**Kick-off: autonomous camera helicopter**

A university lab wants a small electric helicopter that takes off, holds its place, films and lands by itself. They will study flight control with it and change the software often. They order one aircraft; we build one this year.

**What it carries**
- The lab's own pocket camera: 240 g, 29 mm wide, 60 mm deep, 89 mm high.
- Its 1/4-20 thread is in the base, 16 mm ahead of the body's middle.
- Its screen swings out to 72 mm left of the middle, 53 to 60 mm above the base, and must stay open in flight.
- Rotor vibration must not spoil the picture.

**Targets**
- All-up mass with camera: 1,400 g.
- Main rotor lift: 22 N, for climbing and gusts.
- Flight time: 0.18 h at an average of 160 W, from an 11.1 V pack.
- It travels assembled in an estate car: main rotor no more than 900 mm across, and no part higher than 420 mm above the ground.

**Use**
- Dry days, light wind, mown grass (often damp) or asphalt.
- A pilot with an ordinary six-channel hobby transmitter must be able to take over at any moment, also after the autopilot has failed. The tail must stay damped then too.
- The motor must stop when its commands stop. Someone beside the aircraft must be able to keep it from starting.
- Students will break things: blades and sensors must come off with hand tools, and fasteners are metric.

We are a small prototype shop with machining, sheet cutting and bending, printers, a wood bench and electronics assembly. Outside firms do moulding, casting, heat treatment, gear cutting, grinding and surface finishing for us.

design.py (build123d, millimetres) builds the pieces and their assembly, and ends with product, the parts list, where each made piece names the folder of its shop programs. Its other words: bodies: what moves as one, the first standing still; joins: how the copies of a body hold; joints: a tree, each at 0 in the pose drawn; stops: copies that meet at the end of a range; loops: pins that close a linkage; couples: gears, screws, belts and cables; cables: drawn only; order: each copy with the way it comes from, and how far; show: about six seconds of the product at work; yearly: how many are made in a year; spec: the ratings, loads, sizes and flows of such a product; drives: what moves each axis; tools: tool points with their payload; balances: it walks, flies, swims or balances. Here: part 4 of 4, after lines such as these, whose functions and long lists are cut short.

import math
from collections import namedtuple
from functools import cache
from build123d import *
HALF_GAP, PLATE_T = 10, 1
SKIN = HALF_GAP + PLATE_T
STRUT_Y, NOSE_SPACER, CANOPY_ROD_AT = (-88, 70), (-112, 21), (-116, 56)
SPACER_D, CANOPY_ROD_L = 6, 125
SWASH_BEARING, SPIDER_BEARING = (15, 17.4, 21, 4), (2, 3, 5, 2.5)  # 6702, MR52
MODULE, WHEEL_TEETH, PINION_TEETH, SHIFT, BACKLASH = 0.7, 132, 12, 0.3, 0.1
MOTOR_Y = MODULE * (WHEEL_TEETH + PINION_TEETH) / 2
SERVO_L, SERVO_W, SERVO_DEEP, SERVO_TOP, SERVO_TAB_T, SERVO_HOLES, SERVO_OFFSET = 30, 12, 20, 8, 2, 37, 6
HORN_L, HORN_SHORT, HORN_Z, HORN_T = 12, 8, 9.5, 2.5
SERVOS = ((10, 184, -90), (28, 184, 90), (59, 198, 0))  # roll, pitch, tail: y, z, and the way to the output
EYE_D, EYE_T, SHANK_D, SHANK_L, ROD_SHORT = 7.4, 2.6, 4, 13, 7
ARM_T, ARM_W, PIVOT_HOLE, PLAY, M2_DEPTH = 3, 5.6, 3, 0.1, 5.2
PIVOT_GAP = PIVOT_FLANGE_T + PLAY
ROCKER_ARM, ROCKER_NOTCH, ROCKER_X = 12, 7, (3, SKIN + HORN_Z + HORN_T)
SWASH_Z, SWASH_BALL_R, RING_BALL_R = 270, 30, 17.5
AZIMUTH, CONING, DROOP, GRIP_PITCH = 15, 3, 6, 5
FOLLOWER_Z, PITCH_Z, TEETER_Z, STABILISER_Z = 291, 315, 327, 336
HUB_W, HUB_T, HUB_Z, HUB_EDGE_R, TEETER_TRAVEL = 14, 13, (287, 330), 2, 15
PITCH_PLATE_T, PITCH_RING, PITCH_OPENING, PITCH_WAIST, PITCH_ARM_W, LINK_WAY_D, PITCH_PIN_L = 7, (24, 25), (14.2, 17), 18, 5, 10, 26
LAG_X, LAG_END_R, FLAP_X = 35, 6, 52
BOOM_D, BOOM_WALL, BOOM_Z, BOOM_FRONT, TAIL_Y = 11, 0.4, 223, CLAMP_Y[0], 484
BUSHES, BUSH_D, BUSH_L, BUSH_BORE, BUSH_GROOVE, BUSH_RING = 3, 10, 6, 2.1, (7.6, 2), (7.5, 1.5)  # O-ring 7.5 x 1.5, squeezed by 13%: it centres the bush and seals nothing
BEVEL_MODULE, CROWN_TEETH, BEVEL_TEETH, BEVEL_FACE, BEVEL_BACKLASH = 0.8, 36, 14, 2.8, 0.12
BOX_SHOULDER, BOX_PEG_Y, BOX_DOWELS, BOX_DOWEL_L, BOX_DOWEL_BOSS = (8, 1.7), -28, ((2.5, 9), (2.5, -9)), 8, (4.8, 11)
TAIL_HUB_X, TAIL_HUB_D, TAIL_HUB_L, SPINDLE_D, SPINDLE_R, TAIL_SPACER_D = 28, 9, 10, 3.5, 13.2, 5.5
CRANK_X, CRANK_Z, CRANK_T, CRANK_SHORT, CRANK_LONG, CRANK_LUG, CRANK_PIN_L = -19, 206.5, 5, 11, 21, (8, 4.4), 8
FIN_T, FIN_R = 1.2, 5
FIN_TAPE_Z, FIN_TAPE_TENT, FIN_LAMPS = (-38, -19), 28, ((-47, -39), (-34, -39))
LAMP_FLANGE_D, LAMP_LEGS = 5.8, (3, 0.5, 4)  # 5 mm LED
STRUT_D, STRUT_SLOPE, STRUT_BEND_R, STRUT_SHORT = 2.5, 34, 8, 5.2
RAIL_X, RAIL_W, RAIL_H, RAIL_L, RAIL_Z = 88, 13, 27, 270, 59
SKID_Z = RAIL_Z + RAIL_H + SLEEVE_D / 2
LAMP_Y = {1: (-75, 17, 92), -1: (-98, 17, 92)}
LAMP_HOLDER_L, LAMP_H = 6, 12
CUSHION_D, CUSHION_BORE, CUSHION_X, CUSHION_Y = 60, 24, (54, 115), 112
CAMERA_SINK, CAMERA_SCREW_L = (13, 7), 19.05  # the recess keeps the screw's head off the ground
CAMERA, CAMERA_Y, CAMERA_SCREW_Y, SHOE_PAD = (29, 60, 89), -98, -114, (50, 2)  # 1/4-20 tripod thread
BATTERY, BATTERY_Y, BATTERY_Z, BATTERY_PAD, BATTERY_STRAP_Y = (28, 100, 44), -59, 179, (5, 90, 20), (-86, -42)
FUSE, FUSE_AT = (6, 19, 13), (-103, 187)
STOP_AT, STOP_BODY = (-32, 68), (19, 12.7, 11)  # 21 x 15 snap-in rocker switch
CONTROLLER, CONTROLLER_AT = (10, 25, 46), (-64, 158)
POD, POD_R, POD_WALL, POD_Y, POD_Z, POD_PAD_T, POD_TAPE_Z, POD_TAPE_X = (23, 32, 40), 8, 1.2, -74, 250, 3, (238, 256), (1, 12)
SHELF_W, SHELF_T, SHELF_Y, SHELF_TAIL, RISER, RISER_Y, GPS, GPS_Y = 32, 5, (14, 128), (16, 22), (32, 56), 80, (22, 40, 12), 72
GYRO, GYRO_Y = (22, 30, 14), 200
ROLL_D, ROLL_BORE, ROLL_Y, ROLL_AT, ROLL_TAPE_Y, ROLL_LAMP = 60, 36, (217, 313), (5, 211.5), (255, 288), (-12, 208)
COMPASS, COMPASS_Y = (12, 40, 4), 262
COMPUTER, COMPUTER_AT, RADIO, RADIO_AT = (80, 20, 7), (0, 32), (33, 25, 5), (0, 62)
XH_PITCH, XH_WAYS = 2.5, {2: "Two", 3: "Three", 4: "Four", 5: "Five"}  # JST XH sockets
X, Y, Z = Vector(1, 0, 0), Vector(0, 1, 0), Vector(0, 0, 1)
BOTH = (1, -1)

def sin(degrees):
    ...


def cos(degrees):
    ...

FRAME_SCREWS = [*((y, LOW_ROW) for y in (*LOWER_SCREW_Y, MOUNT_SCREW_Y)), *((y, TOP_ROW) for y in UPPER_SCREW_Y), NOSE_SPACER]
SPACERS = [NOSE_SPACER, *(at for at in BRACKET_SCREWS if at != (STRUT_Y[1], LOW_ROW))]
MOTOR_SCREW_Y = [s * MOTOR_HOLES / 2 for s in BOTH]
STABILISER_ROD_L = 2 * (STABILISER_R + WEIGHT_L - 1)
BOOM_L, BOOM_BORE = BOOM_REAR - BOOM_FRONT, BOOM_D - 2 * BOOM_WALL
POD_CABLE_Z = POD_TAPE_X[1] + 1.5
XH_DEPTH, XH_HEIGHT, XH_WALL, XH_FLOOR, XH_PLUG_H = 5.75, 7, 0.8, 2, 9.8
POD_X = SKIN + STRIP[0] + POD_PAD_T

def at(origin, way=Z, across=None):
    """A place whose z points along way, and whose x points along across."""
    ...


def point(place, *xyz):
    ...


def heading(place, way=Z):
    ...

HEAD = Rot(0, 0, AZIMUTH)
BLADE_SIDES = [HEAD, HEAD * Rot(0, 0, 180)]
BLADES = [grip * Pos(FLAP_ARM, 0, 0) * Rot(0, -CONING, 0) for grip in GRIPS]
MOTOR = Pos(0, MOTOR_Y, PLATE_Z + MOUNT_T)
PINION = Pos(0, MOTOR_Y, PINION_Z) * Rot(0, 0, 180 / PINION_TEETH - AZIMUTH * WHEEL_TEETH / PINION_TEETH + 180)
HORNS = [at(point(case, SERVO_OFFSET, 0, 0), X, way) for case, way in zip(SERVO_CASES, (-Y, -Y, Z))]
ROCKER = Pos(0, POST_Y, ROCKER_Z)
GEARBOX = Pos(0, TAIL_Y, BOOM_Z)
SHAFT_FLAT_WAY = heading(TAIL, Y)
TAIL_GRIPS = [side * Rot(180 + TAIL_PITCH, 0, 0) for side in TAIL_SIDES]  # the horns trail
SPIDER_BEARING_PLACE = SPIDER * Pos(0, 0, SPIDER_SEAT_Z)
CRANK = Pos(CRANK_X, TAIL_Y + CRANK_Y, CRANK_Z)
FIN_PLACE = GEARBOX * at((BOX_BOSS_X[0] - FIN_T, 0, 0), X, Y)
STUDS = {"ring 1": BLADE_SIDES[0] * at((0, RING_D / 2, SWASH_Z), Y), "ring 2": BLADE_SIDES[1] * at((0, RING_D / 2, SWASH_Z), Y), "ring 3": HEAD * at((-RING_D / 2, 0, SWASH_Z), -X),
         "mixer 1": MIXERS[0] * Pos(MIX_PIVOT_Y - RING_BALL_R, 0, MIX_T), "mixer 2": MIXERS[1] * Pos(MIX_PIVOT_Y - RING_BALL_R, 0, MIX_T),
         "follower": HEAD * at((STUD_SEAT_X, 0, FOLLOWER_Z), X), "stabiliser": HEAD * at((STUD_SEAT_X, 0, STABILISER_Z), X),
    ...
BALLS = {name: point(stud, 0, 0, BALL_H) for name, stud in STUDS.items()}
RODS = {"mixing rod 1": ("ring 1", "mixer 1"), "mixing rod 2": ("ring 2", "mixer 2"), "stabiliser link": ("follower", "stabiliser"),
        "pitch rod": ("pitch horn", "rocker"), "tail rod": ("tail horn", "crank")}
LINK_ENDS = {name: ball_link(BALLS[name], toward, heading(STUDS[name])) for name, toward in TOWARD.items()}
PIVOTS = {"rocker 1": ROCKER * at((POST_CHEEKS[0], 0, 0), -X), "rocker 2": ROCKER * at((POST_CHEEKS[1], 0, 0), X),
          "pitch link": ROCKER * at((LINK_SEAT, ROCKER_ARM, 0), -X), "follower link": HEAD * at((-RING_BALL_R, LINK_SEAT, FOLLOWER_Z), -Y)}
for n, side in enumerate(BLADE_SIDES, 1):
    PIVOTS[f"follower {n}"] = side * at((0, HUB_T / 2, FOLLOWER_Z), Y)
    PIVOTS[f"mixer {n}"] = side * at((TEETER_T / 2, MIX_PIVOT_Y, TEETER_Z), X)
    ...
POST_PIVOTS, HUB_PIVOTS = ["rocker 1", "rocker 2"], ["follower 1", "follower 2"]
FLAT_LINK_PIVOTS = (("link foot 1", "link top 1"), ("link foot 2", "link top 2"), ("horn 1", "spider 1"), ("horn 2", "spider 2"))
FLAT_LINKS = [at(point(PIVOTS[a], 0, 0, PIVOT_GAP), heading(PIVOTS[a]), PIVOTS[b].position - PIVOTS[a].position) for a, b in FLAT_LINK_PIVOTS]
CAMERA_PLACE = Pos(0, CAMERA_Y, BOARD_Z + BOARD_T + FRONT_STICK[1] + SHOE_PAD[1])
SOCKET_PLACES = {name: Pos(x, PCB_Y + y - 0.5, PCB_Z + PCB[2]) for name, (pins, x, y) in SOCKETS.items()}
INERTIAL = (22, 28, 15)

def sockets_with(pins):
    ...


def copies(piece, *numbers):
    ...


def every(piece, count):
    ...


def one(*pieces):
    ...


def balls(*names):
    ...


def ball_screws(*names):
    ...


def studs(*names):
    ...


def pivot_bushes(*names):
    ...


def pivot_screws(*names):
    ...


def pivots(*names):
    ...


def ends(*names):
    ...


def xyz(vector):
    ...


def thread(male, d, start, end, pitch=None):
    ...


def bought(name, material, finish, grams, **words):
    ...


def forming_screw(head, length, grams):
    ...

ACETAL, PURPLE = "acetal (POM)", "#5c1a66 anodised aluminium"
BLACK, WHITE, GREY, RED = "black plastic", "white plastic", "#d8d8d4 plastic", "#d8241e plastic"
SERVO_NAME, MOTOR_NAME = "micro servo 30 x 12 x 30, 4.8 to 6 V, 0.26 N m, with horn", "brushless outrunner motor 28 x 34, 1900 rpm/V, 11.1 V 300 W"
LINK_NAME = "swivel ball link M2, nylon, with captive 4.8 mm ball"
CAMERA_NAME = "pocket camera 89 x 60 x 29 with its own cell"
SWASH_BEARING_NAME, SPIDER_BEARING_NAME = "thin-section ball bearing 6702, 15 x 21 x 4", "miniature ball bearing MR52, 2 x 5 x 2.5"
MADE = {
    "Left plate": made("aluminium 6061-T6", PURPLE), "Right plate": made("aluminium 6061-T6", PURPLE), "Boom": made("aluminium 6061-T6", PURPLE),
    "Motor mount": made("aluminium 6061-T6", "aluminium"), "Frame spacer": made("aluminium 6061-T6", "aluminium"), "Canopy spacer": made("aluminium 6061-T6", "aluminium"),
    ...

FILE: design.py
STANDARD = {
    "Frame screw": "ISO7380 M3x8", "Bracket screw": "ISO7380 M3x10", "Motor screw": "ISO7380 M3x8", "Clamp bolt": "ISO4762 M3x25", "Flap bolt": "ISO4762 M3x30", "Lag bolt": "ISO4762 M3x20",
    "Horn screw": "ISO4762 M2x10", **dict.fromkeys(("Swash screw", "Rocker screw", "Holder bolt"), "ISO4762 M2x8"), "Pinch bolt": "ISO4762 M2x25", "Hub bolt": "ISO4762 M2x16", "Post screw": "ISO4762 M2x12", "Tail blade bolt": "ISO4762 M2x12", "Crank bolt": "ISO4762 M2x12",
    "Servo screw": "ISO7045 M2x6", "Nose screw": "ISO7045 M2x4", "Spindle screw": "ISO7045 M2x5", "Spindle washer": "ISO7089 M2", "Strip screw": "ISO7045 M3x16", "Bush ring": "ORING 7.5x1.5",
    "Collar screw": "ISO4026 M3x3", "Stabiliser screw": "ISO4026 M2x4", "Paddle screw": "ISO4026 M2x4", "Pinion screw": "ISO4026 M2x2", "Tail hub screw": "ISO4026 M2.5x3", "Rod collar screw": "ISO4026 M2x2", "Shoe screw": "ISO4026 M2x4",
    "Fin screw": "TAPPING 2.2x16", "Gearbox screw": "TAPPING 2.2x13", "Cap screw": "TAPPING 2.2x9.5", "Front stick screw": "TAPPING 2.2x6.5", "Shelf screw": "TAPPING 2.2x6.5", "Rear stick screw": "TAPPING 2.2x13",
    "Link stud": "ROD M2x10", "Canopy nut": "ISO4032 M3", "Clamp nut": "ISO4032 M3", "Horn nut": "ISO4032 M2", "Paddle nut": "ISO4032 M2",
    "Lag washer": "DIN137 M3", "Pitch pin": f"ISO2338 3x{PITCH_PIN_L}", "Gearbox dowel": f"ISO2338 2x{BOX_DOWEL_L}", "Stop switch": "SWITCH rocker",
    **dict.fromkeys(("Strip nut", "Lag nut", "Flap nut"), "ISO10511 M3"), **dict.fromkeys(("Servo nut", "Pinch nut", "Hub nut", "Tail blade nut", "Crank nut", "Holder nut", "Nose nut"), "ISO10511 M2"),
    "Mast bearing inner": "BEARING 685", "Mast bearing outer": "BEARING 685", "Tail bearing inner": "BEARING 684", "Tail bearing outer": "BEARING 684",
}
LINK_THREAD = [thread(False, 2, (SHANK_L, 0, 0), (ROD_SHORT - 1, 0, 0))]  # the rods cut their own thread in the nylon, which locks them
BOUGHT = {
    **{name: {"bought": size} for name, size in STANDARD.items()},
    "Wheel pin": bought("coiled spring pin ISO 8750, 2 x 12", "spring steel", "steel", 0.25),
    "Crown wheel": bought(f"moulded nylon bevel gear, module {BEVEL_MODULE}, {CROWN_TEETH} teeth, bore 5 with cross hole", "PA6", GREY, 2.6),
    "Tail pinion": bought(f"moulded acetal bevel pinion, module {BEVEL_MODULE}, {BEVEL_TEETH} teeth, brass insert with 2 mm D bore", ACETAL, GREY, 1),
    "Wire bevel": bought(f"moulded acetal mitre gear, module {BEVEL_MODULE}, {BEVEL_TEETH} teeth, brass insert with 2 mm D bore", ACETAL, GREY, 0.8),
    "Shaft bevel": bought(f"moulded nylon mitre gear, module {BEVEL_MODULE}, {BEVEL_TEETH} teeth, 4 mm D bore", "PA6", GREY, 0.3),
    "Teeter pin": bought(f"hinge pin 2 x {HUB_W}, one end knurled", "steel", "steel", 0.35), "Crank pin": bought(f"hinge pin 2 x {CRANK_PIN_L}, one end knurled", "steel", "steel", 0.2),
    # All lamps are white, so that those of a string share its current; the port lamp's lens is tinted red
    "Skid lamp": {"bought": "LED 5", "finish": "#cfe0ff plastic"}, "Port lamp": {"bought": "LED 5", "finish": "#ff6040 plastic"},
    "Fin lamp": {"bought": "LED 5", "finish": WHITE}, "Roll lamp": {"bought": "LED 5", "finish": WHITE},
    "Swash bearing inner": bought(SWASH_BEARING_NAME, "steel", "steel", 1.5), "Swash bearing outer": bought(SWASH_BEARING_NAME, "steel", "steel", 2),
    "Spider bearing inner": bought(SPIDER_BEARING_NAME, "steel", "steel", 0.08), "Spider bearing outer": bought(SPIDER_BEARING_NAME, "steel", "steel", 0.12),
    "Motor stator": bought(MOTOR_NAME, "aluminium", "black paint", 50, threads=[thread(False, 3, (0, y, 0), (0, y, 5)) for y in MOTOR_SCREW_Y]),
    "Motor rotor": bought(MOTOR_NAME, "steel", "#2a2030 paint", 35),
    "Servo case": bought(SERVO_NAME, "ABS", BLACK, 16), "Servo output": bought(SERVO_NAME, "PA6", WHITE, 1, threads=[thread(False, 2, (arm, 0, HORN_Z + HORN_T), (arm, 0, HORN_Z)) for arm in (HORN_L, HORN_SHORT)]),
    "Link ball": bought(LINK_NAME, "brass", "brass", 0.3), "Ball link": bought(LINK_NAME, "PA6", BLACK, 0.2, threads=LINK_THREAD),
    "Servo link": bought(LINK_NAME, "PA6", WHITE, 0.2, threads=LINK_THREAD),
    "Pivot screw": forming_screw("low head", 8, 0.24), "Follower screw": forming_screw("low head", 7, 0.22), "Link screw": forming_screw("cap head", 10, 0.33),
    "Camera body": bought(CAMERA_NAME, "stainless steel", "#6e6a68 paint", 200, threads=[thread(False, 6.35, (0, CAMERA_SCREW_Y - CAMERA_Y, 0), (0, CAMERA_SCREW_Y - CAMERA_Y, 6), 1.27)]),
    "Camera lens": bought(CAMERA_NAME, "aluminium", "#8c8c8c paint", 15, inside="black paint"), "Camera screen": bought(CAMERA_NAME, "stainless steel", "stainless steel", 25),
    "Camera screw": bought("nylon pan head screw 1/4-20 x 3/4 in", "PA6", WHITE, 1.1, threads=[thread(True, 6.35, (0, 0, 0), (0, 0, -CAMERA_SCREW_L), 1.27)]),
    # A flight pack has no protection board: the fuse guards it against a short, the speed controller against deep discharge, and the charger balances it
    "Battery": bought("lithium-polymer battery pack 3S 11.1 V 3300 mAh 20C, short case", "PVC", BLACK, 265), "Fuse": bought("blade fuse 35 A, 32 V, in shrink sleeve", "PA6", "orange plastic", 3),
    "Battery plug": bought("two-pole battery plug and socket 40 A", "PA6", RED, 5), "Balance plug": bought("balance plug JST XH, four-way", "PA6", WHITE, 0.5),
    "Speed controller": bought("brushless speed controller 35 A, 11.1 V, with 5 V 3 A supply, low-voltage protection and a current-limited pack-voltage lead", "PVC", "#3a3a3c plastic", 30),
    "Receiver": bought("radio control receiver, six channels, 5 V", "ABS", WHITE, 12), "Tail gyro": bought("yaw rate gyro, 5 V", "ABS", WHITE, 10),
    "Inertial unit": bought("six-axis inertial sensor module, 3.3 V, 200 Hz", "FR4", "green plastic", 10), "Compass": bought("three-axis magnetometer module, 3.3 V", "FR4", "green plastic", 3),
    "Satellite receiver": bought("GPS receiver module with patch aerial, 3.3 V", "FR4", "#d8b894 plastic", 18),
    "Flight computer": bought("single-board computer 80 x 20, 5 V 1 W", "FR4", "green plastic", 10), "Data radio": bought("2.4 GHz data radio module, 3.3 V", "FR4", "blue plastic", 4),
    "Canopy rod": bought(f"nylon threaded rod M3 x {CANOPY_ROD_L}", "PA6", WHITE, 1, threads=[thread(True, 3, (0, 0, 0), (0, 0, -CANOPY_ROD_L))]),
    "Grommet": bought("rubber edging strip for 1 mm sheet", "rubber", "black rubber", 0.7),
    "Board spacer": bought("nylon spacer 6 x 3.2 x 5", "PA6", WHITE, 0.1), "Board screw": bought("nylon pan head screw M3 x 10", "PA6", WHITE, 0.12, threads=[thread(True, 3, (0, 0, 0), (0, 0, -10))]),
    "Board nut": bought("nylon nut M3", "PA6", WHITE, 0.05, threads=[thread(False, 3, (0, 0, 0), (0, 0, 2.4))]),
    **{f"{word}-way {half}": bought(f"JST XH connector, {pins}-way, header and plug", "PA6", WHITE, 0.3) for pins, word in XH_WAYS.items() for half in ("socket", "plug")},
    "Cushion strap": bought("hook-and-loop strap 20 x 220", "fabric", "#232325 fabric", 2.5), "Battery strap": bought("hook-and-loop strap 20 x 200", "fabric", "#232325 fabric", 2),
    "Nose strap": bought("hook-and-loop strap 15 x 150", "fabric", "#232325 fabric", 1.5), "Skid tie": bought("nylon cable tie 3.6 x 140", "PA6", BLACK, 0.5, flexible=True),
    "Plug tie": bought("nylon cable tie 2.5 x 100", "PA6", BLACK, 0.2, flexible=True),
    **{name: bought("insulating tape, red", "PVC", RED, 0.4, flexible=True) for name in ("Pod tape", "Strip tape", "Position tape", "Fin tape")},
    **{name: bought("cloth tape, grey", "PVC", "#6c6e70 plastic", 0.6, flexible=True) for name in ("Gyro tape", "Roll tape")},
}

BODIES = {
    "frame": one("Left plate"),
    "rotor": [*one("Mast", "Mast collar", "Collar screw", "Main wheel", "Crown wheel", "Hub", "Hub bolt", "Hub nut", "Pitch pin", "Teeter pin"), *every("Mast bearing inner", 2), *every("Wheel pin", 2), *pivots("follower 1", "follower 2")],
    "motor": one("Motor rotor", "Motor pinion", "Pinion screw"),
    "drive wire": one("Drive wire", "Tail pinion", "Wire bevel"),
    "tail rotor": [*one("Tail shaft", "Shaft bevel", "Tail spacer", "Tail hub", "Tail hub screw"), *every("Tail bearing inner", 2), *every("Spindle screw", 2), *every("Spindle washer", 2)],
    **{f"{name} horn": [f"Servo output-{n}", f"Horn nut-{n}", *studs(f"{name} horn")] for n, name in enumerate(("roll", "pitch", "tail"), 1)},
    "roll rod": [*one("Roll rod"), *ends("roll horn", "swash roll")],
    **{name: [copy, *ends(*RODS[name])] for name, copy in zip(RODS, (*every("Mixing rod", 2), *one("Stabiliser link", "Pitch rod", "Tail rod")))},
    "rocker": [*one("Rocker"), *studs("rocker"), *pivots("pitch link")],
    "pitch link": ["Hinged link-2", "Link stud-2", *ends("swash pitch")],
    "swashplate": [*one("Swash body", "Swash bearing inner"), *every("Swash socket", 2), *studs("swash roll", "swash pitch")],
    "swash ring": [*one("Swash ring", "Swash bearing outer"), *studs("ring 1", "ring 2", "ring 3")],
    "follower": [*one("Follower arm"), *studs("follower"), *pivots("follower link")],
    "follower link": [*one("Hinged link", "Link stud"), *ends("ring 3")],
    "pitch plate": [*one("Pitch plate"), *pivots("link foot 1", "link foot 2")],
    "teeter": [*one("Teeter"), *pivots("mixer 1", "mixer 2")],
    "stabiliser": [*one("Stabiliser rod", "Stabiliser hub", "Stabiliser screw"), *every("Stabiliser blade", 2), *every("Paddle screw", 2), *every("Paddle nut", 2), *every("Stabiliser weight", 2), *studs("stabiliser")],
    "bellcrank": [*one("Bellcrank", "Crank pin"), *studs("crank")],
    "push rod": [*one("Push rod", "Pitch shoe", "Shoe screw", "Spider bearing inner"), *every("Rod collar", 2), *every("Rod collar screw", 2)],
    "spider": [*one("Spider", "Spider bearing outer"), *pivots("spider 1", "spider 2")],
}
for n in (1, 2):
    BODIES.update({f"grip {n}": [f"{piece}-{n}" for piece in ("Grip", "Lag sleeve", "Lag bolt", "Lag washer", "Lag nut")],
                   f"blade {n}": [f"{piece}-{n}" for piece in ("Main blade", "Flap sleeve", "Flap bolt", "Flap nut")],
                   f"mixer {n}": [f"Mixing arm-{n}", *studs(f"mixer {n}"), *pivots(f"link top {n}")], f"head link {n}": [f"Flat link-{n}"], f"tail link {n}": [f"Flat link-{n + 2}"],
                   f"tail blade {n}": [*(f"{piece}-{n}" for piece in ("Tail grip", "Tail blade", "Tail blade bolt", "Tail blade nut")), *pivots(f"horn {n}")]})


def joint(name, on, moves, place, way=Z, kind="hinge", **words):
    return {"name": name, "type": kind, "on": on, "moves": moves, "at": xyz(place.position), "axis": xyz(heading(place, way)), **words}


def ball_joint(name, on, stud, far):
    return joint(name, on, name, at(BALLS[stud], BALLS[far] - BALLS[stud]), kind="ball")


def ball_loop(link, body, stud):
    return {"between": [link, body], "type": "ball", "at": xyz(BALLS[stud]), "axis": xyz(heading(STUDS[stud]))}


def pin_loop(link, body, pivot):
    return {"between": [link, body], "at": xyz(point(PIVOTS[pivot], 0, 0, PIVOT_GAP + ARM_T / 2)), "axis": xyz(heading(PIVOTS[pivot]))}


def pivot_joint(name, on, pivot):
    return joint(name, on, name, PIVOTS[pivot] * Pos(0, 0, PIVOT_GAP + ARM_T / 2))


SERVO_THROWS = {"roll": [-31, 31], "pitch": [-28, 35], "tail": [-48, 32]}  # the swashplate tilts 12 degrees in any direction (the cyclic ring), the tail blades from -10 to 25
LAG_TRAVEL, FOLD = 80, 96
JOINTS = [
    joint("main rotor", "frame", "rotor", Pos(0, 0, BOOM_Z)), joint("motor", "frame", "motor", MOTOR), joint("drive wire", "frame", "drive wire", Pos(0, TAIL_Y / 2, BOOM_Z), Y),
    joint("tail rotor", "frame", "tail rotor", GEARBOX, X),
    *(joint(f"{name} servo", "frame", f"{name} horn", horn, range=throw) for (name, throw), horn in zip(SERVO_THROWS.items(), HORNS)),
    ball_joint("roll rod", "roll horn", "roll horn", "swash roll"), ball_joint("pitch rod", "pitch horn", *RODS["pitch rod"]), ball_joint("tail rod", "tail horn", *RODS["tail rod"]),
    joint("rocker", "frame", "rocker", ROCKER * Pos(sum(ROCKER_X) / 2, 0, 0), X), pivot_joint("pitch link", "rocker", "pitch link"),
    joint("swashplate", "frame", "swashplate", Pos(0, 0, SWASH_Z), kind="ball"), joint("swash ring", "swashplate", "swash ring", Pos(0, 0, SWASH_Z)),
    joint("follower", "rotor", "follower", HEAD * Pos(0, 0, FOLLOWER_Z), Y), pivot_joint("follower link", "follower", "follower link"),
    joint("pitch plate", "rotor", "pitch plate", HEAD * Pos(0, 0, PITCH_Z), X),
    joint("teeter", "rotor", "teeter", HEAD * Pos(0, 0, TEETER_Z), X, range=[-TEETER_TRAVEL, TEETER_TRAVEL], holds_by="load"),
    joint("stabiliser", "teeter", "stabiliser", HEAD * Pos(0, 0, STABILISER_Z), Y), ball_joint("stabiliser link", "follower", *RODS["stabiliser link"]),
    joint("bellcrank", "frame", "bellcrank", CRANK), joint("push rod", "frame", "push rod", GEARBOX, X, "slide"), joint("spider", "push rod", "spider", SPIDER_BEARING_PLACE * Pos(0, 0, SPIDER_BEARING[3] / 2)),
]
LOOPS = [ball_loop("roll rod", "swashplate", "swash roll"), ball_loop("pitch rod", "rocker", "rocker"), ball_loop("pitch link", "swashplate", "swash pitch"),
         ball_loop("follower link", "swash ring", "ring 3"), ball_loop("stabiliser link", "stabiliser", "stabiliser"), ball_loop("tail rod", "bellcrank", "crank"),
         {"between": ["push rod", "bellcrank"], "type": "slot", "at": xyz(point(CRANK, 0, CRANK_SHORT, CRANK_T + 1.5)), "axis": [0, 0, 1], "along": [0, 1, 0]}]
# In flight the spin holds the blades out and their lift cones them; at rest they lie on the grips' tabs. The lag nuts are set to a drag of 0.15 N m, which holds a blade straight at the start.
for n in (1, 2):
    JOINTS += [joint(f"lag {n}", "pitch plate", f"grip {n}", BLADE_SIDES[n - 1] * Pos(LAG_X, 0, PITCH_Z), range=[-LAG_TRAVEL, LAG_TRAVEL], holds_by=[f"Grip-{n}", "Pitch plate-1"]),
               joint(f"flap {n}", f"grip {n}", f"blade {n}", BLADES[n - 1], -Y, range=[-CONING - DROOP, FOLD], holds_by="posed"),
               pivot_joint(f"mixer {n}", "teeter", f"mixer {n}"), ball_joint(f"mixing rod {n}", "swash ring", *RODS[f"mixing rod {n}"]), pivot_joint(f"head link {n}", "pitch plate", f"link foot {n}"),
               joint(f"tail pitch {n}", "tail rotor", f"tail blade {n}", TAIL_GRIPS[n - 1] * Pos(SPINDLE_R - 4, 0, 0), X), pivot_joint(f"tail link {n}", "spider", f"spider {n}")]
    LOOPS += [ball_loop(f"mixing rod {n}", f"mixer {n}", f"mixer {n}"), pin_loop(f"head link {n}", f"mixer {n}", f"link top {n}"), pin_loop(f"tail link {n}", f"tail blade {n}", f"horn {n}")]


def joined(how, piece, *others):
    return [[piece, other, how] for other in others]


SOCKET_COPIES = [f"{word}-way socket-{n}" for pins, word in XH_WAYS.items() for n in range(1, len(sockets_with(pins)) + 1)]
# Set screws, plain nuts and all screws that go into metal have a drop of thread-locker, which isn't listed
JOINS = [
    *joined("snap", "Left plate-1", "Grommet-1"), *joined("snap", "Right plate-1", "Grommet-2"), *joined("snap", "Deck-1", "Stop switch-1"),
    *joined("press", "Lower block-1", "Mast bearing outer-1"), *joined("press", "Upper block-1", "Mast bearing outer-2", "Swash stalk-1"),
    *joined("press", "Mast-1", *every("Mast bearing inner", 2)),  # a push fit, between the collar and the crown wheel's neck
    *joined("press", "Mast-1", *every("Wheel pin", 2)), *joined("press", "Main wheel-1", "Wheel pin-1"), *joined("press", "Crown wheel-1", "Wheel pin-2"),
    *joined("press", "Hub-1", "Pitch pin-1", "Teeter pin-1"), *joined("press", "Bellcrank-1", "Crank pin-1"), *joined("press", "Spider-1", "Spider bearing outer-1"),
    *joined("press", "Swash body-1", *every("Swash socket", 2)), *joined("glue", "Swash body-1", "Swash bearing inner-1"), *joined("glue", "Swash ring-1", "Swash bearing outer-1"),
    *joined("clamp", "Boom-1", *every("Boom clamp", 2), "Left gearbox-1", "Right gearbox-1"), *joined("press", "Left gearbox-1", *every("Gearbox dowel", 2)),
    *joined("glue", "Boom-1", "Pinion bush-1", f"Wire bush-{BUSHES}", "Rod guide-1"), *(pair for n in range(1, BUSHES + 1) for pair in joined("press", f"Bush ring-{n}", "Boom-1", f"Wire bush-{n}")),
    *joined("press", "Right gearbox-1", "Tail bearing outer-1"), *joined("press", "Left gearbox-1", "Tail bearing outer-2"), *joined("press", "Tail shaft-1", *every("Tail bearing inner", 2)),
    *joined("press", "Drive wire-1", "Tail pinion-1", "Wire bevel-1"), *joined("press", "Tail shaft-1", "Shaft bevel-1"),
    *joined("glue", "Fin tape-1", "Fin-1", *every("Fin lamp", 2)), *joined("tie", "Plug tie-1", "Plug holder-1", "Battery plug-1"),
    *(pair for n in (1, 2) for pair in (*joined("clamp", f"Strut-{n}", f"Strut bracket-{n}", f"Strut cap-{n}"), *joined("glue", f"Strut-{n}", *copies("Skid fitting", n, n + 2)),
                                        *joined("glue", f"Skid-{n}", *copies("Skid fitting", 2 * n - 1, 2 * n), *copies("Lamp holder", *range(3 * n - 2, 3 * n + 1)), f"Skid toe-{n}"),
                                        *(tie for k in (2 * n - 1, 2 * n) for tie in joined("tie", f"Skid tie-{k}", f"Skid-{n}", f"Rail-{n}")),
                                        *joined("glue", f"Rail-{n}", "Deck-1", "Slat-1"), *joined("tie", f"Battery strap-{n}", "Battery-1", "Right plate-1"), *joined("glue", f"Roll tape-{n}", "Sensor roll-1"))),
    *([holder, lamp, "glue"] for holder, lamp in zip(every("Lamp holder", 6), ["Port lamp-1", *every("Skid lamp", 5)])),
    # Each cushion strap closes on itself and on a patch of hook tape that is stuck to the rail
    *(pair for n in range(1, 5) for pair in ([f"Cushion strap-{n}", f"Cushion-{n}", "tie"], [f"Cushion strap-{n}", f"Rail-{2 - n % 2}", "glue"], [f"Cushion-{n}", "Front stick-1" if n < 3 else "Rear stick-1", "glue"])),
    *joined("glue", "Camera board-1", "Front stick-1", "Rear stick-1"), *joined("glue", "Rail-1", "Name strip-1"), *joined("tie", "Nose strap-1", "Left plate-1", "Receiver-1"),
    # Pads, sensors and bought electrics stand on double-sided or insulating tape, and peel off for service
    *joined("glue", "Right plate-1", "Battery pad-1"), *joined("glue", "Left plate-1", "Speed controller-1", "Fuse-1"),
    *joined("glue", "Sensor pad-1", "Sensor strip-1", "Inertial unit-1", "Sensor pod-1"), *joined("glue", "Sensor pod-1", "Pod tape-1"), *joined("glue", "Strip tape-1", "Sensor strip-1", "Sensor pod-1"),
    *joined("glue", "Riser-1", "Shelf-1", "Position tape-1"), *joined("glue", "Position tape-1", "Satellite receiver-1"), *joined("glue", "Gyro tape-1", "Boom-1", "Tail gyro-1"),
    *joined("glue", "Boom-1", "Compass-1", "Sensor roll-1"), *joined("glue", "Sensor roll-1", "Roll lamp-1"), *joined("glue", "Deck-1", "Flight computer-1", "Data radio-1"),
    *joined("solder", "Autopilot board-1", *SOCKET_COPIES),
]


def put(pieces, way=None, travel=30, **words):
    return {"put": [pieces] if isinstance(pieces, str) else pieces, **({"from": xyz(Vector(way).normalized()), "travel": travel} if way else {}), **words}


def group(name, *steps):
    return {"group": name, "steps": list(steps)}


def wound(*pieces):
    return [put(piece, in_place="wound") for piece in pieces]


def fit_studs(*names):
    return [put(ball_screws(name), heading(STUDS[name]), 10) for name in names]


def fit_bushes(*names):
    return [put(pivot_bushes(name), -heading(PIVOTS[name]), 5) for name in names]


def fit_pivots(*names):
    return [put(pivot_screws(name), heading(PIVOTS[name]), 9) for name in names]


def fit_ends(*names):
    return [put([*ends(name), *balls(name)], -heading(LINK_ENDS[name], X), 10) for name in names]


def bearing(name, n):
    return [f"{name} bearing inner-{n}", f"{name} bearing outer-{n}"]


SPAN, ACROSS = heading(HEAD, X), heading(HEAD, Y)
ROW = len(FRAME_SCREWS)
ORDER = [
    group("lower block", put("Lower block-1"), put(bearing("Mast", 1), Z)),
    group("upper block", put("Upper block-1"), put(bearing("Mast", 2), -Z, 40)),
    group("motor", put("Motor mount-1"), put(one("Motor stator", "Motor rotor"), Z, 40), put(every("Motor screw", 2), -Z), put("Motor pinion-1", -Z), put("Pinion screw-1", heading(PINION, X))),
    group("left plate", put("Left plate-1"), put("Grommet-1", X, 6), *(put([f"Servo case-{n}", f"Servo output-{n}"], X, 40) for n in (1, 2, 3)), put(every("Servo screw", 6), X), put(every("Servo nut", 6), -X),
          put("Sensor strip-1", X), put(every("Strip screw", 2), X), put(every("Strip nut", 2), -X), put(every("Nose screw", 2), X), put(every("Nose nut", 2), -X), put("Fuse-1", -X)),
    group("left gearbox", put("Left gearbox-1"), put(bearing("Tail", 2), -X), put(every("Gearbox dowel", 2), -X), put("Shaft bevel-1", -X), put("Tail shaft-1", -X, 60)),
    group("right gearbox", put("Right gearbox-1"), put(bearing("Tail", 1), X)),
    group("tail rotor", put("Tail hub-1"), *(step for n, grip in enumerate(TAIL_GRIPS, 1) for step in (
        put(f"Tail grip-{n}", heading(grip, X)), put(f"Spindle washer-{n}", heading(grip, X)), put(f"Spindle screw-{n}", heading(grip, X)), put(f"Tail blade-{n}", heading(grip, X)),
        put(f"Tail blade bolt-{n}", heading(grip)), put(f"Tail blade nut-{n}", -heading(grip))))),
    group("bellcrank", put("Bellcrank-1"), put("Crank pin-1", Z)),
    group("spider", put("Spider-1"), put(bearing("Spider", 1), -X)),
    *(group(f"bush {n}", put(f"Wire bush-{n}"), put(f"Bush ring-{n}", Y, BUSH_L)) for n in range(1, BUSHES + 1)),
    *(group(f"flat link {n}", put(f"Flat link-{n}"), *fit_bushes(*names)) for n, names in enumerate(FLAT_LINK_PIVOTS, 1)),
    *(group(f"mixer {n}", put(f"Mixing arm-{n}"), *fit_bushes(f"mixer {n}")) for n in (1, 2)),
    group("rocker", put("Rocker-1"), *fit_bushes(*POST_PIVOTS)), group("follower", put("Follower arm-1"), *fit_bushes(*HUB_PIVOTS)),

    group("tail", put("Boom-1"), put("Rod guide-1", Y, BOOM_L / 2), put("Compass-1", Z), put("Sensor roll-1", -Y, ROLL_Y[1]),
          put("@bush 1", -Y, BOOM_L / 2), put("@bush 2", Y, BOOM_L / 2), put("@bush 3", Y), put("Pinion bush-1", -Y), put("Drive wire-1", Y, TAIL_Y), put("Tail pinion-1", -Y), put("Wire bevel-1", Y),
          put("Boom clamp-1", X), put("Boom clamp-2", -X), put(every("Pinch bolt", 2), X, 40), put(every("Pinch nut", 2), -X),
          put("@left gearbox", X), put("@right gearbox", -X), put(every("Gearbox screw", 3), -X), put("Fin-1", -X), put(every("Fin screw", 2), -X),
          put("Tail spacer-1", X), put("@tail rotor", X), put("Tail hub screw-1", SHAFT_FLAT_WAY), put("@bellcrank", -Z), put("Crank bolt-1", -Z), put("Crank nut-1", Z), put("Pitch shoe-1", Z),
          put("Push rod-1", X, 90), put("Shoe screw-1", Z), put("Rod collar-1", X), put("Rod collar screw-1", Z), put("@spider", X), put("Rod collar-2", X), put("Rod collar screw-2", Z),
          *(put(f"@flat link {n}", heading(FLAT_LINKS[n - 1]), 4) for n in (3, 4)), *fit_pivots("horn 1", "horn 2", "spider 1", "spider 2"),
          put(every("Fin lamp", 2), X), *wound("Fin tape-1")),
    group("swash ball", put("Swash stalk-1"), put("Swash socket-2", -Z, 40), put("Swash socket-1", Z)),
    group("swashplate", put("Swash body-1"), put("@swash ball", Z, 50), put(bearing("Swash", 1), Z), put("Swash ring-1", Z)),
    group("teeter", put("Teeter-1"), put("Stabiliser hub-1", Z), put("Stabiliser rod-1", ACROSS, 2 * STABILISER_ROD_L), put("Stabiliser screw-1", Z),
          *(step for n, s in zip((1, 2), BOTH) for step in (put(f"Stabiliser blade-{n}", s * ACROSS, 120), put(f"Stabiliser weight-{n}", s * ACROSS),
                                                           put(f"Paddle nut-{n}", -s * SPAN, 8), put(f"Paddle screw-{n}", Z), put(f"@mixer {n}", s * SPAN), *fit_pivots(f"mixer {n}")))),
    group("head", put("Hub-1"), put("Pitch plate-1", Z), put("Pitch pin-1", SPAN, 70), put("@follower", -Z), *fit_pivots(*HUB_PIVOTS),
          put("@teeter", Z), put("Teeter pin-1", SPAN)),
    *(group(name, put(BODIES[name][0]), *fit_ends(*pair)) for name, pair in {**RODS, "roll rod": ("roll horn", "swash roll")}.items() if name != "tail rod"),
    *(group(name, put(f"Hinged link-{n}"), put(f"Link stud-{n}", way), *fit_ends(ball), *fit_bushes(name)) for n, name, way, ball in ((1, "follower link", -Z, "ring 3"), (2, "pitch link", Z, "swash pitch"))),
    *(group(f"skid {n}", put(f"Skid-{n}"), *(put(piece, Y, 220) for y, piece in sorted([*zip(STRUT_Y, copies("Skid fitting", 2 * n - 1, 2 * n)), *zip(LAMP_Y[s], copies("Lamp holder", *range(3 * n - 2, 3 * n + 1)))])),
            put(f"Skid toe-{n}", -Y), put(["Port lamp-1", *every("Skid lamp", 5)][3 * n - 3:3 * n], Z)) for n, s in zip((1, 2), BOTH)),
    group("autopilot", put("Autopilot board-1"), *(put([socket, socket.replace("socket", "plug")], Z) for socket in SOCKET_COPIES)),
    group("deck", put("Deck-1"), put(every("Rail", 2), Z), put("Slat-1", -Z), put("Name strip-1", X), put(every("Board spacer", 4), Z), put("@autopilot", Z), put(every("Board screw", 4), Z),
          put(every("Board nut", 4), -Z), put(one("Flight computer", "Data radio"), Z), put("Stop switch-1", Z)),
    group("camera board", put("Camera board-1"), put(one("Front stick", "Rear stick"), Z), put([*every("Front stick screw", 2), *every("Rear stick screw", 2)], -Z, 30),
          put(copies("Cushion", 1, 3), X, 80), put(copies("Cushion", 2, 4), -X, 80), put("Camera shoe-1", Z), put(one("Camera body", "Camera lens", "Camera screen"), Z), put("Camera screw-1", -Z, 40)),

    put("Right plate-1"), put("Grommet-2", X, 6), put("Plug holder-1", -Y), put("Holder bolt-1", -X), put("Holder nut-1", X),
    put("@lower block", X), put("@upper block", X), put("@motor", X), put(every("Frame spacer", len(SPACERS)), X),
    put(copies("Frame screw", *range(ROW + 1, 2 * ROW + 1)), -X),
    put("Crown wheel-1", X), put("Mast collar-1", X), put("Mast-1", -Z, 200), put("Wheel pin-2", SPAN), put("Main wheel-1", -Z), put("Wheel pin-1", SPAN), put("Collar screw-1", SPAN),
    put("@tail", Y, 90), put("Canopy spacer-1", X),
    put("@left plate", X, 40), put(every("Frame screw", ROW), X), put(every("Clamp bolt", 2), X, 40), put(every("Clamp nut", 2), -X), put("Canopy rod-1", X, 140), put("Canopy nut-1", X, 70), put("Canopy nut-2", -X, 70),
    put("Shelf-1", Z), put("Rocker post-1", Z), put(every("Post screw", 2), Z), put("@rocker", Z), *fit_pivots(*POST_PIVOTS), put("@swashplate", Z, 90),
    put("@pitch link", -X, 15), *fit_pivots("pitch link"), put("Tail rod-1", BALLS["crank"] - BALLS["tail horn"], 450), *fit_ends(*RODS["tail rod"]),
    put(every("Horn nut", 3), path=[[0, 0, 12], [20, 0, 0]]), put("@pitch rod", X, 15), put("@roll rod", X, 15), *fit_studs("swash pitch", "rocker", "pitch horn", "swash roll", "roll horn", "tail horn", "crank"),
    put("@head", Z, 40), put("Hub bolt-1", -ACROSS), put("Hub nut-1", ACROSS, 6), put("@follower link", -SPAN - ACROSS, 10), *fit_pivots("follower link"),
    put("@stabiliser link", Z, 60), *fit_studs("ring 3", "follower", "stabiliser"),
    *(step for n, s in zip((1, 2), BOTH) for step in (put(f"@mixing rod {n}", path=[xyz(Z * 8 + s * SPAN * 2), xyz(s * (SPAN + ACROSS) * 20)]), *fit_studs(f"ring {n}", f"mixer {n}"),
                                                     put(f"@flat link {n}", s * SPAN, 10), *fit_pivots(f"link top {n}", f"link foot {n}"))),
    put(every("Strut bracket", 2), -Z, 50), put(every("Bracket screw", 4), X), put(copies("Bracket screw", 5, 6, 7, 8), -X), put(every("Strut", 2), -Z), put(every("Strut cap", 2), -Z), put(every("Cap screw", 4), -Z),
    *(put(f"@skid {n}", (s * cos(STRUT_SLOPE), 0, -sin(STRUT_SLOPE))) for n, s in zip((1, 2), BOTH)),
    put("@deck", -Z, 50), *wound(*every("Skid tie", 4)), put("@camera board", -Z, 120), *wound(*every("Cushion strap", 4)),
    put("Sensor pad-1", X), put("Inertial unit-1", X), put("Sensor pod-1", X), *wound("Pod tape-1", "Strip tape-1"),
    put("Shelf screw-1", X, 10), put("Riser-1", Z), put("Satellite receiver-1", Z), put("Position tape-1", Z), put("Tail gyro-1", Z), *wound("Gyro tape-1"),
    *wound(*every("Roll tape", 2)), put("Roll lamp-1", -Y, 10), put("Speed controller-1", X), put("Receiver-1", -Y, 50), *wound("Nose strap-1"),
    put("Battery pad-1", -X), put("Battery-1", -X), *wound(*every("Battery strap", 2)), put("Battery plug-1", -X), *wound("Plug tie-1"), put("Balance plug-1", Z),
    *(step for n, s in zip((1, 2), BOTH) for step in (put(f"Grip-{n}", s * SPAN), put(f"Lag sleeve-{n}", Z, 15), put(f"Lag bolt-{n}", Z), put(f"Lag washer-{n}", -Z, 8), put(f"Lag nut-{n}", -Z, 6),
                                                     put(f"Main blade-{n}", heading(BLADES[n - 1], X)), put(f"Flap sleeve-{n}", heading(BLADES[n - 1], Y)),
                                                     put(f"Flap bolt-{n}", heading(BLADES[n - 1], Y), 40), put(f"Flap nut-{n}", -heading(BLADES[n - 1], Y)))),
]


def headings(points):
    """At each point a lead heads from the one before to the one after."""
    steps = [(Vector(b) - Vector(a)).normalized() for a, b in zip(points, points[1:])]
    return [steps[0], *((a + b).normalized() for a, b in zip(steps, steps[1:])), steps[-1]]


def ribbon(d, colours, across, *points):
    """Cores side by side; they lie along across at the last point, and don't twist on their way."""
    ways, sides = headings(points), []
    for way in ways[::-1]:
        across = (across - way * across.dot(way)).normalized()
        sides.insert(0, across)
    return [{"d": d, "finish": f"{colour} plastic", "through": [["frame", xyz(Vector(p) + side * (d + 0.05) * (k - (len(colours) - 1) / 2)), xyz(way)] for p, way, side in zip(points, ways, sides)]}
            for k, colour in enumerate(colours)]


def lead(d, colour, *points):
    return {"d": d, "finish": f"{colour} plastic", "through": [["frame", xyz(Vector(p)), xyz(way)] for p, way in zip(points, headings(points))]}


def plug(name):
    """The way down into a plug on the autopilot."""
    return [point(SOCKET_PLACES[name], 0, 0, XH_PLUG_H + rise) for rise in (6, 0)]


def cord(y):
    """From one end of a cross stick, under both cushions, to the other."""
    end = CUSHION_X[1] + 2
    return lead(2.4, "white", *((s * x, y, z) for s in BOTH for x, z in ((end, 22), (end + 3, 13), (end + 1.5, 4.5), (end - 5, 1.2), (end - 14, 1.2))[::s]))


ESC_X, ESC_TOP, ESC_FOOT = SKIN + CONTROLLER[0] / 2, CONTROLLER_AT[1] + CONTROLLER[2] / 2, CONTROLLER_AT[1] - CONTROLLER[2] / 2
BATTERY_FRONT, LAMP_WIRE_Z = BATTERY_Y - BATTERY[1] / 2, SKID_Z + LAMP_H - LAMP_LEGS[2] - 0.5
SERVO_BACK, RIBBON_X, FUSE_X = SKIN - SERVO_DEEP, POD_X + POD_CABLE_Z, HALF_GAP - FUSE[0] / 2
ROLL_LAMP_LEG = (ROLL_LAMP[0] + LAMP_LEGS[0] / 2, ROLL_Y[0] + LAMP_LEGS[2], ROLL_LAMP[1])
FIN_LAMP_LEGS = [point(FIN_PLACE, y, z + LAMP_LEGS[2], FIN_T + LAMP_FLANGE_D / 2 - 0.7) for y, z in FIN_LAMPS]
BROWN = "#5a3420"
# Rails
#   11.1 V, 27 A peak: battery, battery plug (the isolator), 35 A fuse in the red lead, speed controller; 16 AWG silicone leads, tied at the plug and guarded at the plate's edge.
#     The balance lead serves the charger.
#   5 V, 3 A: the speed controller's regulator, by the throttle lead to the autopilot's "controller" socket; servos 2.1 A at stall, receiver, gyro, computer and lamps 0.5 A.
#   3.3 V, 0.2 A: AMS1117 on the autopilot; its two processors, multiplexer and barometer, the inertial unit, the compass and the satellite receiver.
# Drivers and inputs
#   Motor: three phases from the speed controller, which stops it when the throttle pulses cease. The stop switch on the deck opens their line, and so does a broken lead.
#   Roll, pitch and tail servos: pulses and 5 V from the sockets of those names; each has its own potentiometer.
#   Throttle and servo pulses pass a multiplexer. A second processor decodes the receiver and hands them to the autopilot only while the pilot's switch
#     says so and the autopilot's heartbeat runs; otherwise the pilot flies, and without his signal the throttle is shut.
#   Both processors read the gyro, so the tail is damped whichever of them has the servos.
#   Both hold roll and pitch together within a cyclic ring of 12 degrees of swashplate tilt, so the head's links don't bind with the stick in a corner.
#   Receiver (pulse train) and gyro (analogue rate): their sockets. Inertial unit, compass and barometer (height): I2C. Satellite receiver: serial.
#   Pack voltage: from the speed controller to the "pack" socket and a divider; at 10.5 V the autopilot warns by radio and lands.
#   Flight computer: serial and 5 V on the only five-way plug, whose first way is empty; it feeds the data radio. Lamps: a resistor for each string. Camera: a shutter contact; it has its own cell.
CABLES = [
    lead(2.6, "red", (-26, BATTERY_FRONT, 213), (-26, -122, 216), (-26, -146, 215), (-26, -166, 211), (-24, -178, 199), (-21.5, -174, 188.5), (-20, -162, 185)),
    lead(2.6, "#3a3a3c", (-28, BATTERY_FRONT, 218), (-28, -122, 221), (-28, -148, 220), (-28, -173, 213), (-25, -184, 195), (-21, -176, 181.5), (-20, -162, 179)),
    lead(2.6, "red", (-20, -140, 179), (-16, -133, 179.5), (-5, -127, 182), (3.5, -120.5, 185.5), (FUSE_X, FUSE_AT[0] - FUSE[1] / 2, FUSE_AT[1])),
    lead(2.6, "red", (FUSE_X, FUSE_AT[0] + FUSE[1] / 2, FUSE_AT[1]), (5, -82, 189), (3.5, -73, 192.5), (7, -65.5, 194), (14, -62.5, 190), (ESC_X + 1, -62, ESC_TOP)),
    lead(2.6, "black", (-20, -140, 185), (-16, -133.5, 185.5), (-6.5, -127, 187.5), (-3, -114, 190.5), (-3.5, -76, 196), (-0.5, -64, 197.5), (7, -58, 197), (ESC_X - 1.5, -56.5, 191), (ESC_X + 1, -56.5, ESC_TOP)),
    *ribbon(1, ("black", "white", "white", "red"), Y, (-26, -102, BATTERY_Z + BATTERY[2]), (-25.5, -103, 227), (-22.5, -107, 233), (-22, -108, 237)),
    *(lead(2.6, colour, (ESC_X, y, ESC_FOOT), (ESC_X + 2.5, y + 1, 125), (ESC_X + 11.5, y + 5, 119), (ESC_X + 20, y + 9, 126), (ESC_X + 22, y + 11, 140), (ESC_X + 20, y + 14, 166), (ESC_X + 12, y + 17, 188), (12, y + 18, 193),
           (1, y + 18, 185), (-7, y + 18, 171), (-15, y + 24, z), (-17, y + 42, z), (-17, 8, z), (-29, y + 96, z), (-31, y + 108, 162), (-24, y + 115.5, 161), (-13.4, MOTOR_Y + y + 66, 161))
      for colour, y, z in (("white", -70, 162.6), ("red", -66, 165.3), ("black", -62, 168))),
    *ribbon(1.2, ("orange", "red", BROWN), X, (ESC_X - 2.5, -56, ESC_FOOT), (ESC_X - 2.5, -56, 127), (11, -52, 106), (2, -40, 90), (-14, -22, 96), (-26, -6, 92), *plug("controller")),
    *(core for name, colour, x, y, front, z, to in (("roll", "orange", -21, 10, -122, 104, -17), ("pitch", "yellow", -25, 24, -112, 108, -7))
      for core in ribbon(1, (colour, "red", BROWN), X, (SERVO_BACK, y, 174), (x + 5, y - 1, 174), (x, y - 9, 174), (x, -30, 174), (x, -84, 172), (x, front, 156), (x, front + 2, 130), (x, -88, 108), (x + 2, -58, z),
                         (to, -18, z - 4), *plug(name))),
    *ribbon(1, ("white", "white", "#b4b6ba"), X, (0, SERVOS[2][0] + SERVO_L / 2, 198), (0, 86, 197), (-4, 96, 182), (-16, 96, 150), (-22, 84, 116), (-12, 50, 100), (3, 14, 98), (5.5, 0, 91), *plug("tail")),
    *ribbon(0.9, ("white",) * 3, X, (6, -170, 172), (4, -178, 170), (-10, -184, 150), (-22, -184, 120), (-32, -168, 82), (-34, -160, 66), (-35, -151, 70), (-36, -146, 90), (-36, -116, 98), (-30, -74, 96), (-4, -28, 97),
            (14, -9, 92), *plug("receiver")),
    lead(1.5, "white", (6, -145, 154), (3, -143, 146), (-24, -122, 128), (-48, -98, 100), (-59, -73, 76), (-60, -70, 50), (-61, -72, 0), (-66, -78, -60), (-52, -70, -150), (-42, -62, -260)),  # the receiver's aerial
    *ribbon(1.2, ("#8a7ad0", "blue", "green", "yellow"), Y, *plug("inertial")[::-1], (36, -38, 94), (50, -4, 92), (58, 20, 92), (66, 18, 102), (58, -4, 116), (46, -36, 136), (42, -50, 165), (41, -68, 200),
            (RIBBON_X, POD_Y, 226), (RIBBON_X, POD_Y, POD_Z - INERTIAL[1] / 2)),
    *ribbon(0.8, ("white",) * 4, X, (0, GPS_Y + GPS[1] / 2, 250), (1, 102, 251), (14, 122, 246), (19, 126, 226), (12, 112, 200), (8, 89, 168), (12, 98, 138), (14, 84, 112), (4, 30, 104), (-7, -34, 100), *plug("position")),
    *ribbon(0.9, ("white",) * 3, X, (0, GYRO_Y - GYRO[1] / 2, 235), (2, 176, 234), (9, 156, 226), (9, 122, 210), (9, 97, 195), (12, 101, 160), (15, 110, 128), (22, 86, 104), (28, 22, 100), (29, 1, 92), *plug("gyro")),
    *ribbon(0.8, ("white",) * 4, X, (4.5, COMPASS_Y - COMPASS[1] / 2, 229), (6, 239.5, 226.8), (9, 228, 223), (9, 205, 219), (5, 160, 212), (4, 118, 204), (2, 100, 170), (2, 102, 130), (6, 76, 106), (12, 20, 104),
            (9, -34, 102), *plug("compass")),
    *ribbon(1.3, ("#b4b6ba",) * 4, X, *plug("computer")[::-1], (-26, -48, 108), (-18, -34, 122), (10, -6, 127), (40, 22, 120), (38, 32, 98), (32, 32, 76), (32, 32, RAIL_Z + COMPUTER[2])),
    *ribbon(0.8, ("grey",) * 4, X, (-10, 36, RAIL_Z + COMPUTER[2]), (-10, 38, 73), (-10, 46, 77.5), (-10, 54, 72), (-10, 56, RAIL_Z + RADIO[2])),
    *ribbon(1, ("orange", BROWN), X, (-CAMERA[0] / 2, -118, 36), (-22, -121, 38), (-29, -130, 60), (-30, -134, 92), (-30, -124, 110), (-36, -100, 106), (-42, -60, 98), (-40, -36, 90), *plug("shutter")),
    *ribbon(1, ("red", "black"), X, (ESC_X - 2, -74, ESC_FOOT), (ESC_X - 2, -74, 124), (24, -66, 102), (37, -50, 90), *plug("pack")),
    *ribbon(1, ("black",) * 2, X, *plug("stop")[::-1], (-42, -4, 89), (-52, 12, 84), (-58, 32, 62), (-52, 50, 42), (-38, 64, 33), (*STOP_AT, RAIL_Z - 21), (*STOP_AT, RAIL_Z - 17)),
    *(core for name, s in (("left lamps", 1), ("right lamps", -1))
      for core in ribbon(1, ("#f0b8b0", "white"), X, *plug(name)[::-1], (s * 41, -19, 92), (s * 52, -28, 112), (s * 66, -34, 122), (s * 82, -8, 104), (s * RAIL_X, 9, LAMP_WIRE_Z + 1.5), (s * RAIL_X, LAMP_Y[s][1], LAMP_WIRE_Z + 1.5))),
    *(core for s in BOTH for a, b in zip(LAMP_Y[s], LAMP_Y[s][1:]) for core in ribbon(1, ("white", "#f0b8b0"), X, (s * RAIL_X, a, LAMP_WIRE_Z), (s * RAIL_X, b, LAMP_WIRE_Z))),
    *ribbon(1, ("white",) * 2, Z, *plug("tail lamps")[::-1], (37, -24, 98), (22, 24, 110), (-4, 84, 118), (-6, 108, 160), (-5, 130, 202), (-4, 186, 210), (-5.5, 208, 210), (-7.3, 217, 209), ROLL_LAMP_LEG),
    *ribbon(1, ("white",) * 2, Y, ROLL_LAMP_LEG, (-8, 230, 209), (-4, 250, 211), (-5, 312, 212), (-10, 342, 220), (-7, 370, 238), (-8.5, 396, 233), (-8, 410, 214), (-6.5, 428, 209), FIN_LAMP_LEGS[0] + Z * 12, FIN_LAMP_LEGS[0]),
    *ribbon(1, ("white",) * 2, Z, *(leg - Z * 1.2 for leg in FIN_LAMP_LEGS)),
    *(cord(y) for y in (-CUSHION_Y - 12, CUSHION_Y + 12)),
    lead(2.4, "white", (-48, -112, 28.4), (-36, -126, 31), (-12, -131, 33), (20, -131, 33), (42, -132, 30), (51, -141, 26), (55.5, -146, 19), (57, -147.5, 6), (58, -148, -16), (50, -160, -46)),
    lead(2.4, "white", (14, -66, 28), (30, -84, 29), (44, -118, 29), (47, -129, 30), (50.5, -138, 24.5), (54.5, -143.5, 19.5), (56, -145, 12), (56, -146, 2), (51, -155, -12)),
]


def flight(turns, roll, pitch, tail, teeter):
    return {"move": {"main rotor": 360 * turns, "roll servo": roll, "pitch servo": pitch, "tail servo": tail, "teeter": teeter}, "seconds": 1.1, "steady": turns > 1}


MAIN_RATIO = WHEEL_TEETH / PINION_TEETH
product = {
    "name": "Autonomous camera helicopter",
    "yearly": 1,
    "pieces": {**{name: {"folder": name.lower().replace(" ", "_"), **words} for name, words in MADE.items()}, **BOUGHT},
    "bodies": BODIES,
    "joins": JOINS,
    "joints": JOINTS,
    "loops": LOOPS,
    "couples": [{"follows": "motor", "drive": "main rotor", "ratio": -MAIN_RATIO, "between": one("Motor pinion", "Main wheel")},
                {"follows": "drive wire", "drive": "main rotor", "ratio": -CROWN_TEETH / BEVEL_TEETH, "between": one("Tail pinion", "Crown wheel")},
                {"follows": "tail rotor", "drive": "drive wire", "ratio": 1, "between": one("Shaft bevel", "Wire bevel")}],
    "stops": [*({"joint": "teeter", "at": s * TEETER_TRAVEL, "between": one("Teeter", "Hub")} for s in BOTH),
              *({"joint": f"flap {n}", "at": end, "between": [f"Main blade-{n}", f"Grip-{n}"]} for n in (1, 2) for end in (-CONING - DROOP, FOLD))],
    # 5 mN m an ampere: 0.09 N m at 18 A and 0.135 N m at 27 A, through 11 to 1 at 95%; 1,770 rpm on a full pack.
    # It hovers at 1,420 rpm on 0.63 N m, the tail's share included, and lifts 1.4 times its weight at 11.1 V. The tail must push 1.2 N, and gives -0.2 to 2 N over its pitch range.
    # Full tail pitch at top speed asks 0.11 N m of its servo.
    "drives": [{"joint": "main rotor", "by": one("Motor stator", "Motor rotor"), "rated": 0.94, "peak": 1.4, "speed": 10620},
               *({"joint": f"{name} servo", "by": [f"Servo case-{n}", f"Servo output-{n}"], "rated": 0.13, "peak": 0.26, "speed": 545} for n, name in enumerate(("roll", "pitch", "tail"), 1))],
    "tools": [{"on": "Camera board-1", "at": xyz(CAMERA_PLACE.position), "payload_kg": 0.24}],
    "balances": True,
    "cables": CABLES,
    "order": ORDER,
    "show": [flight(1, 0, 0, 0, 0), flight(2, 20, 0, 27, 0), flight(3, -20, 0, -37, 6), flight(4, 0, 20, 0, -6), flight(5, 0, -20, 0, 0), flight(6, 0, 0, 0, 0)],
    "spec": {"grams": 1400, "volts": 11.1, "watts": 160, "run_hours": 0.18,
             "loads": [{"on": "Hub-1", "newtons": 22, "way": [0, 0, 1], "at": [0, 0, PITCH_Z]}, {"joint": "main rotor", "newton_metres": 0.94}]},
}
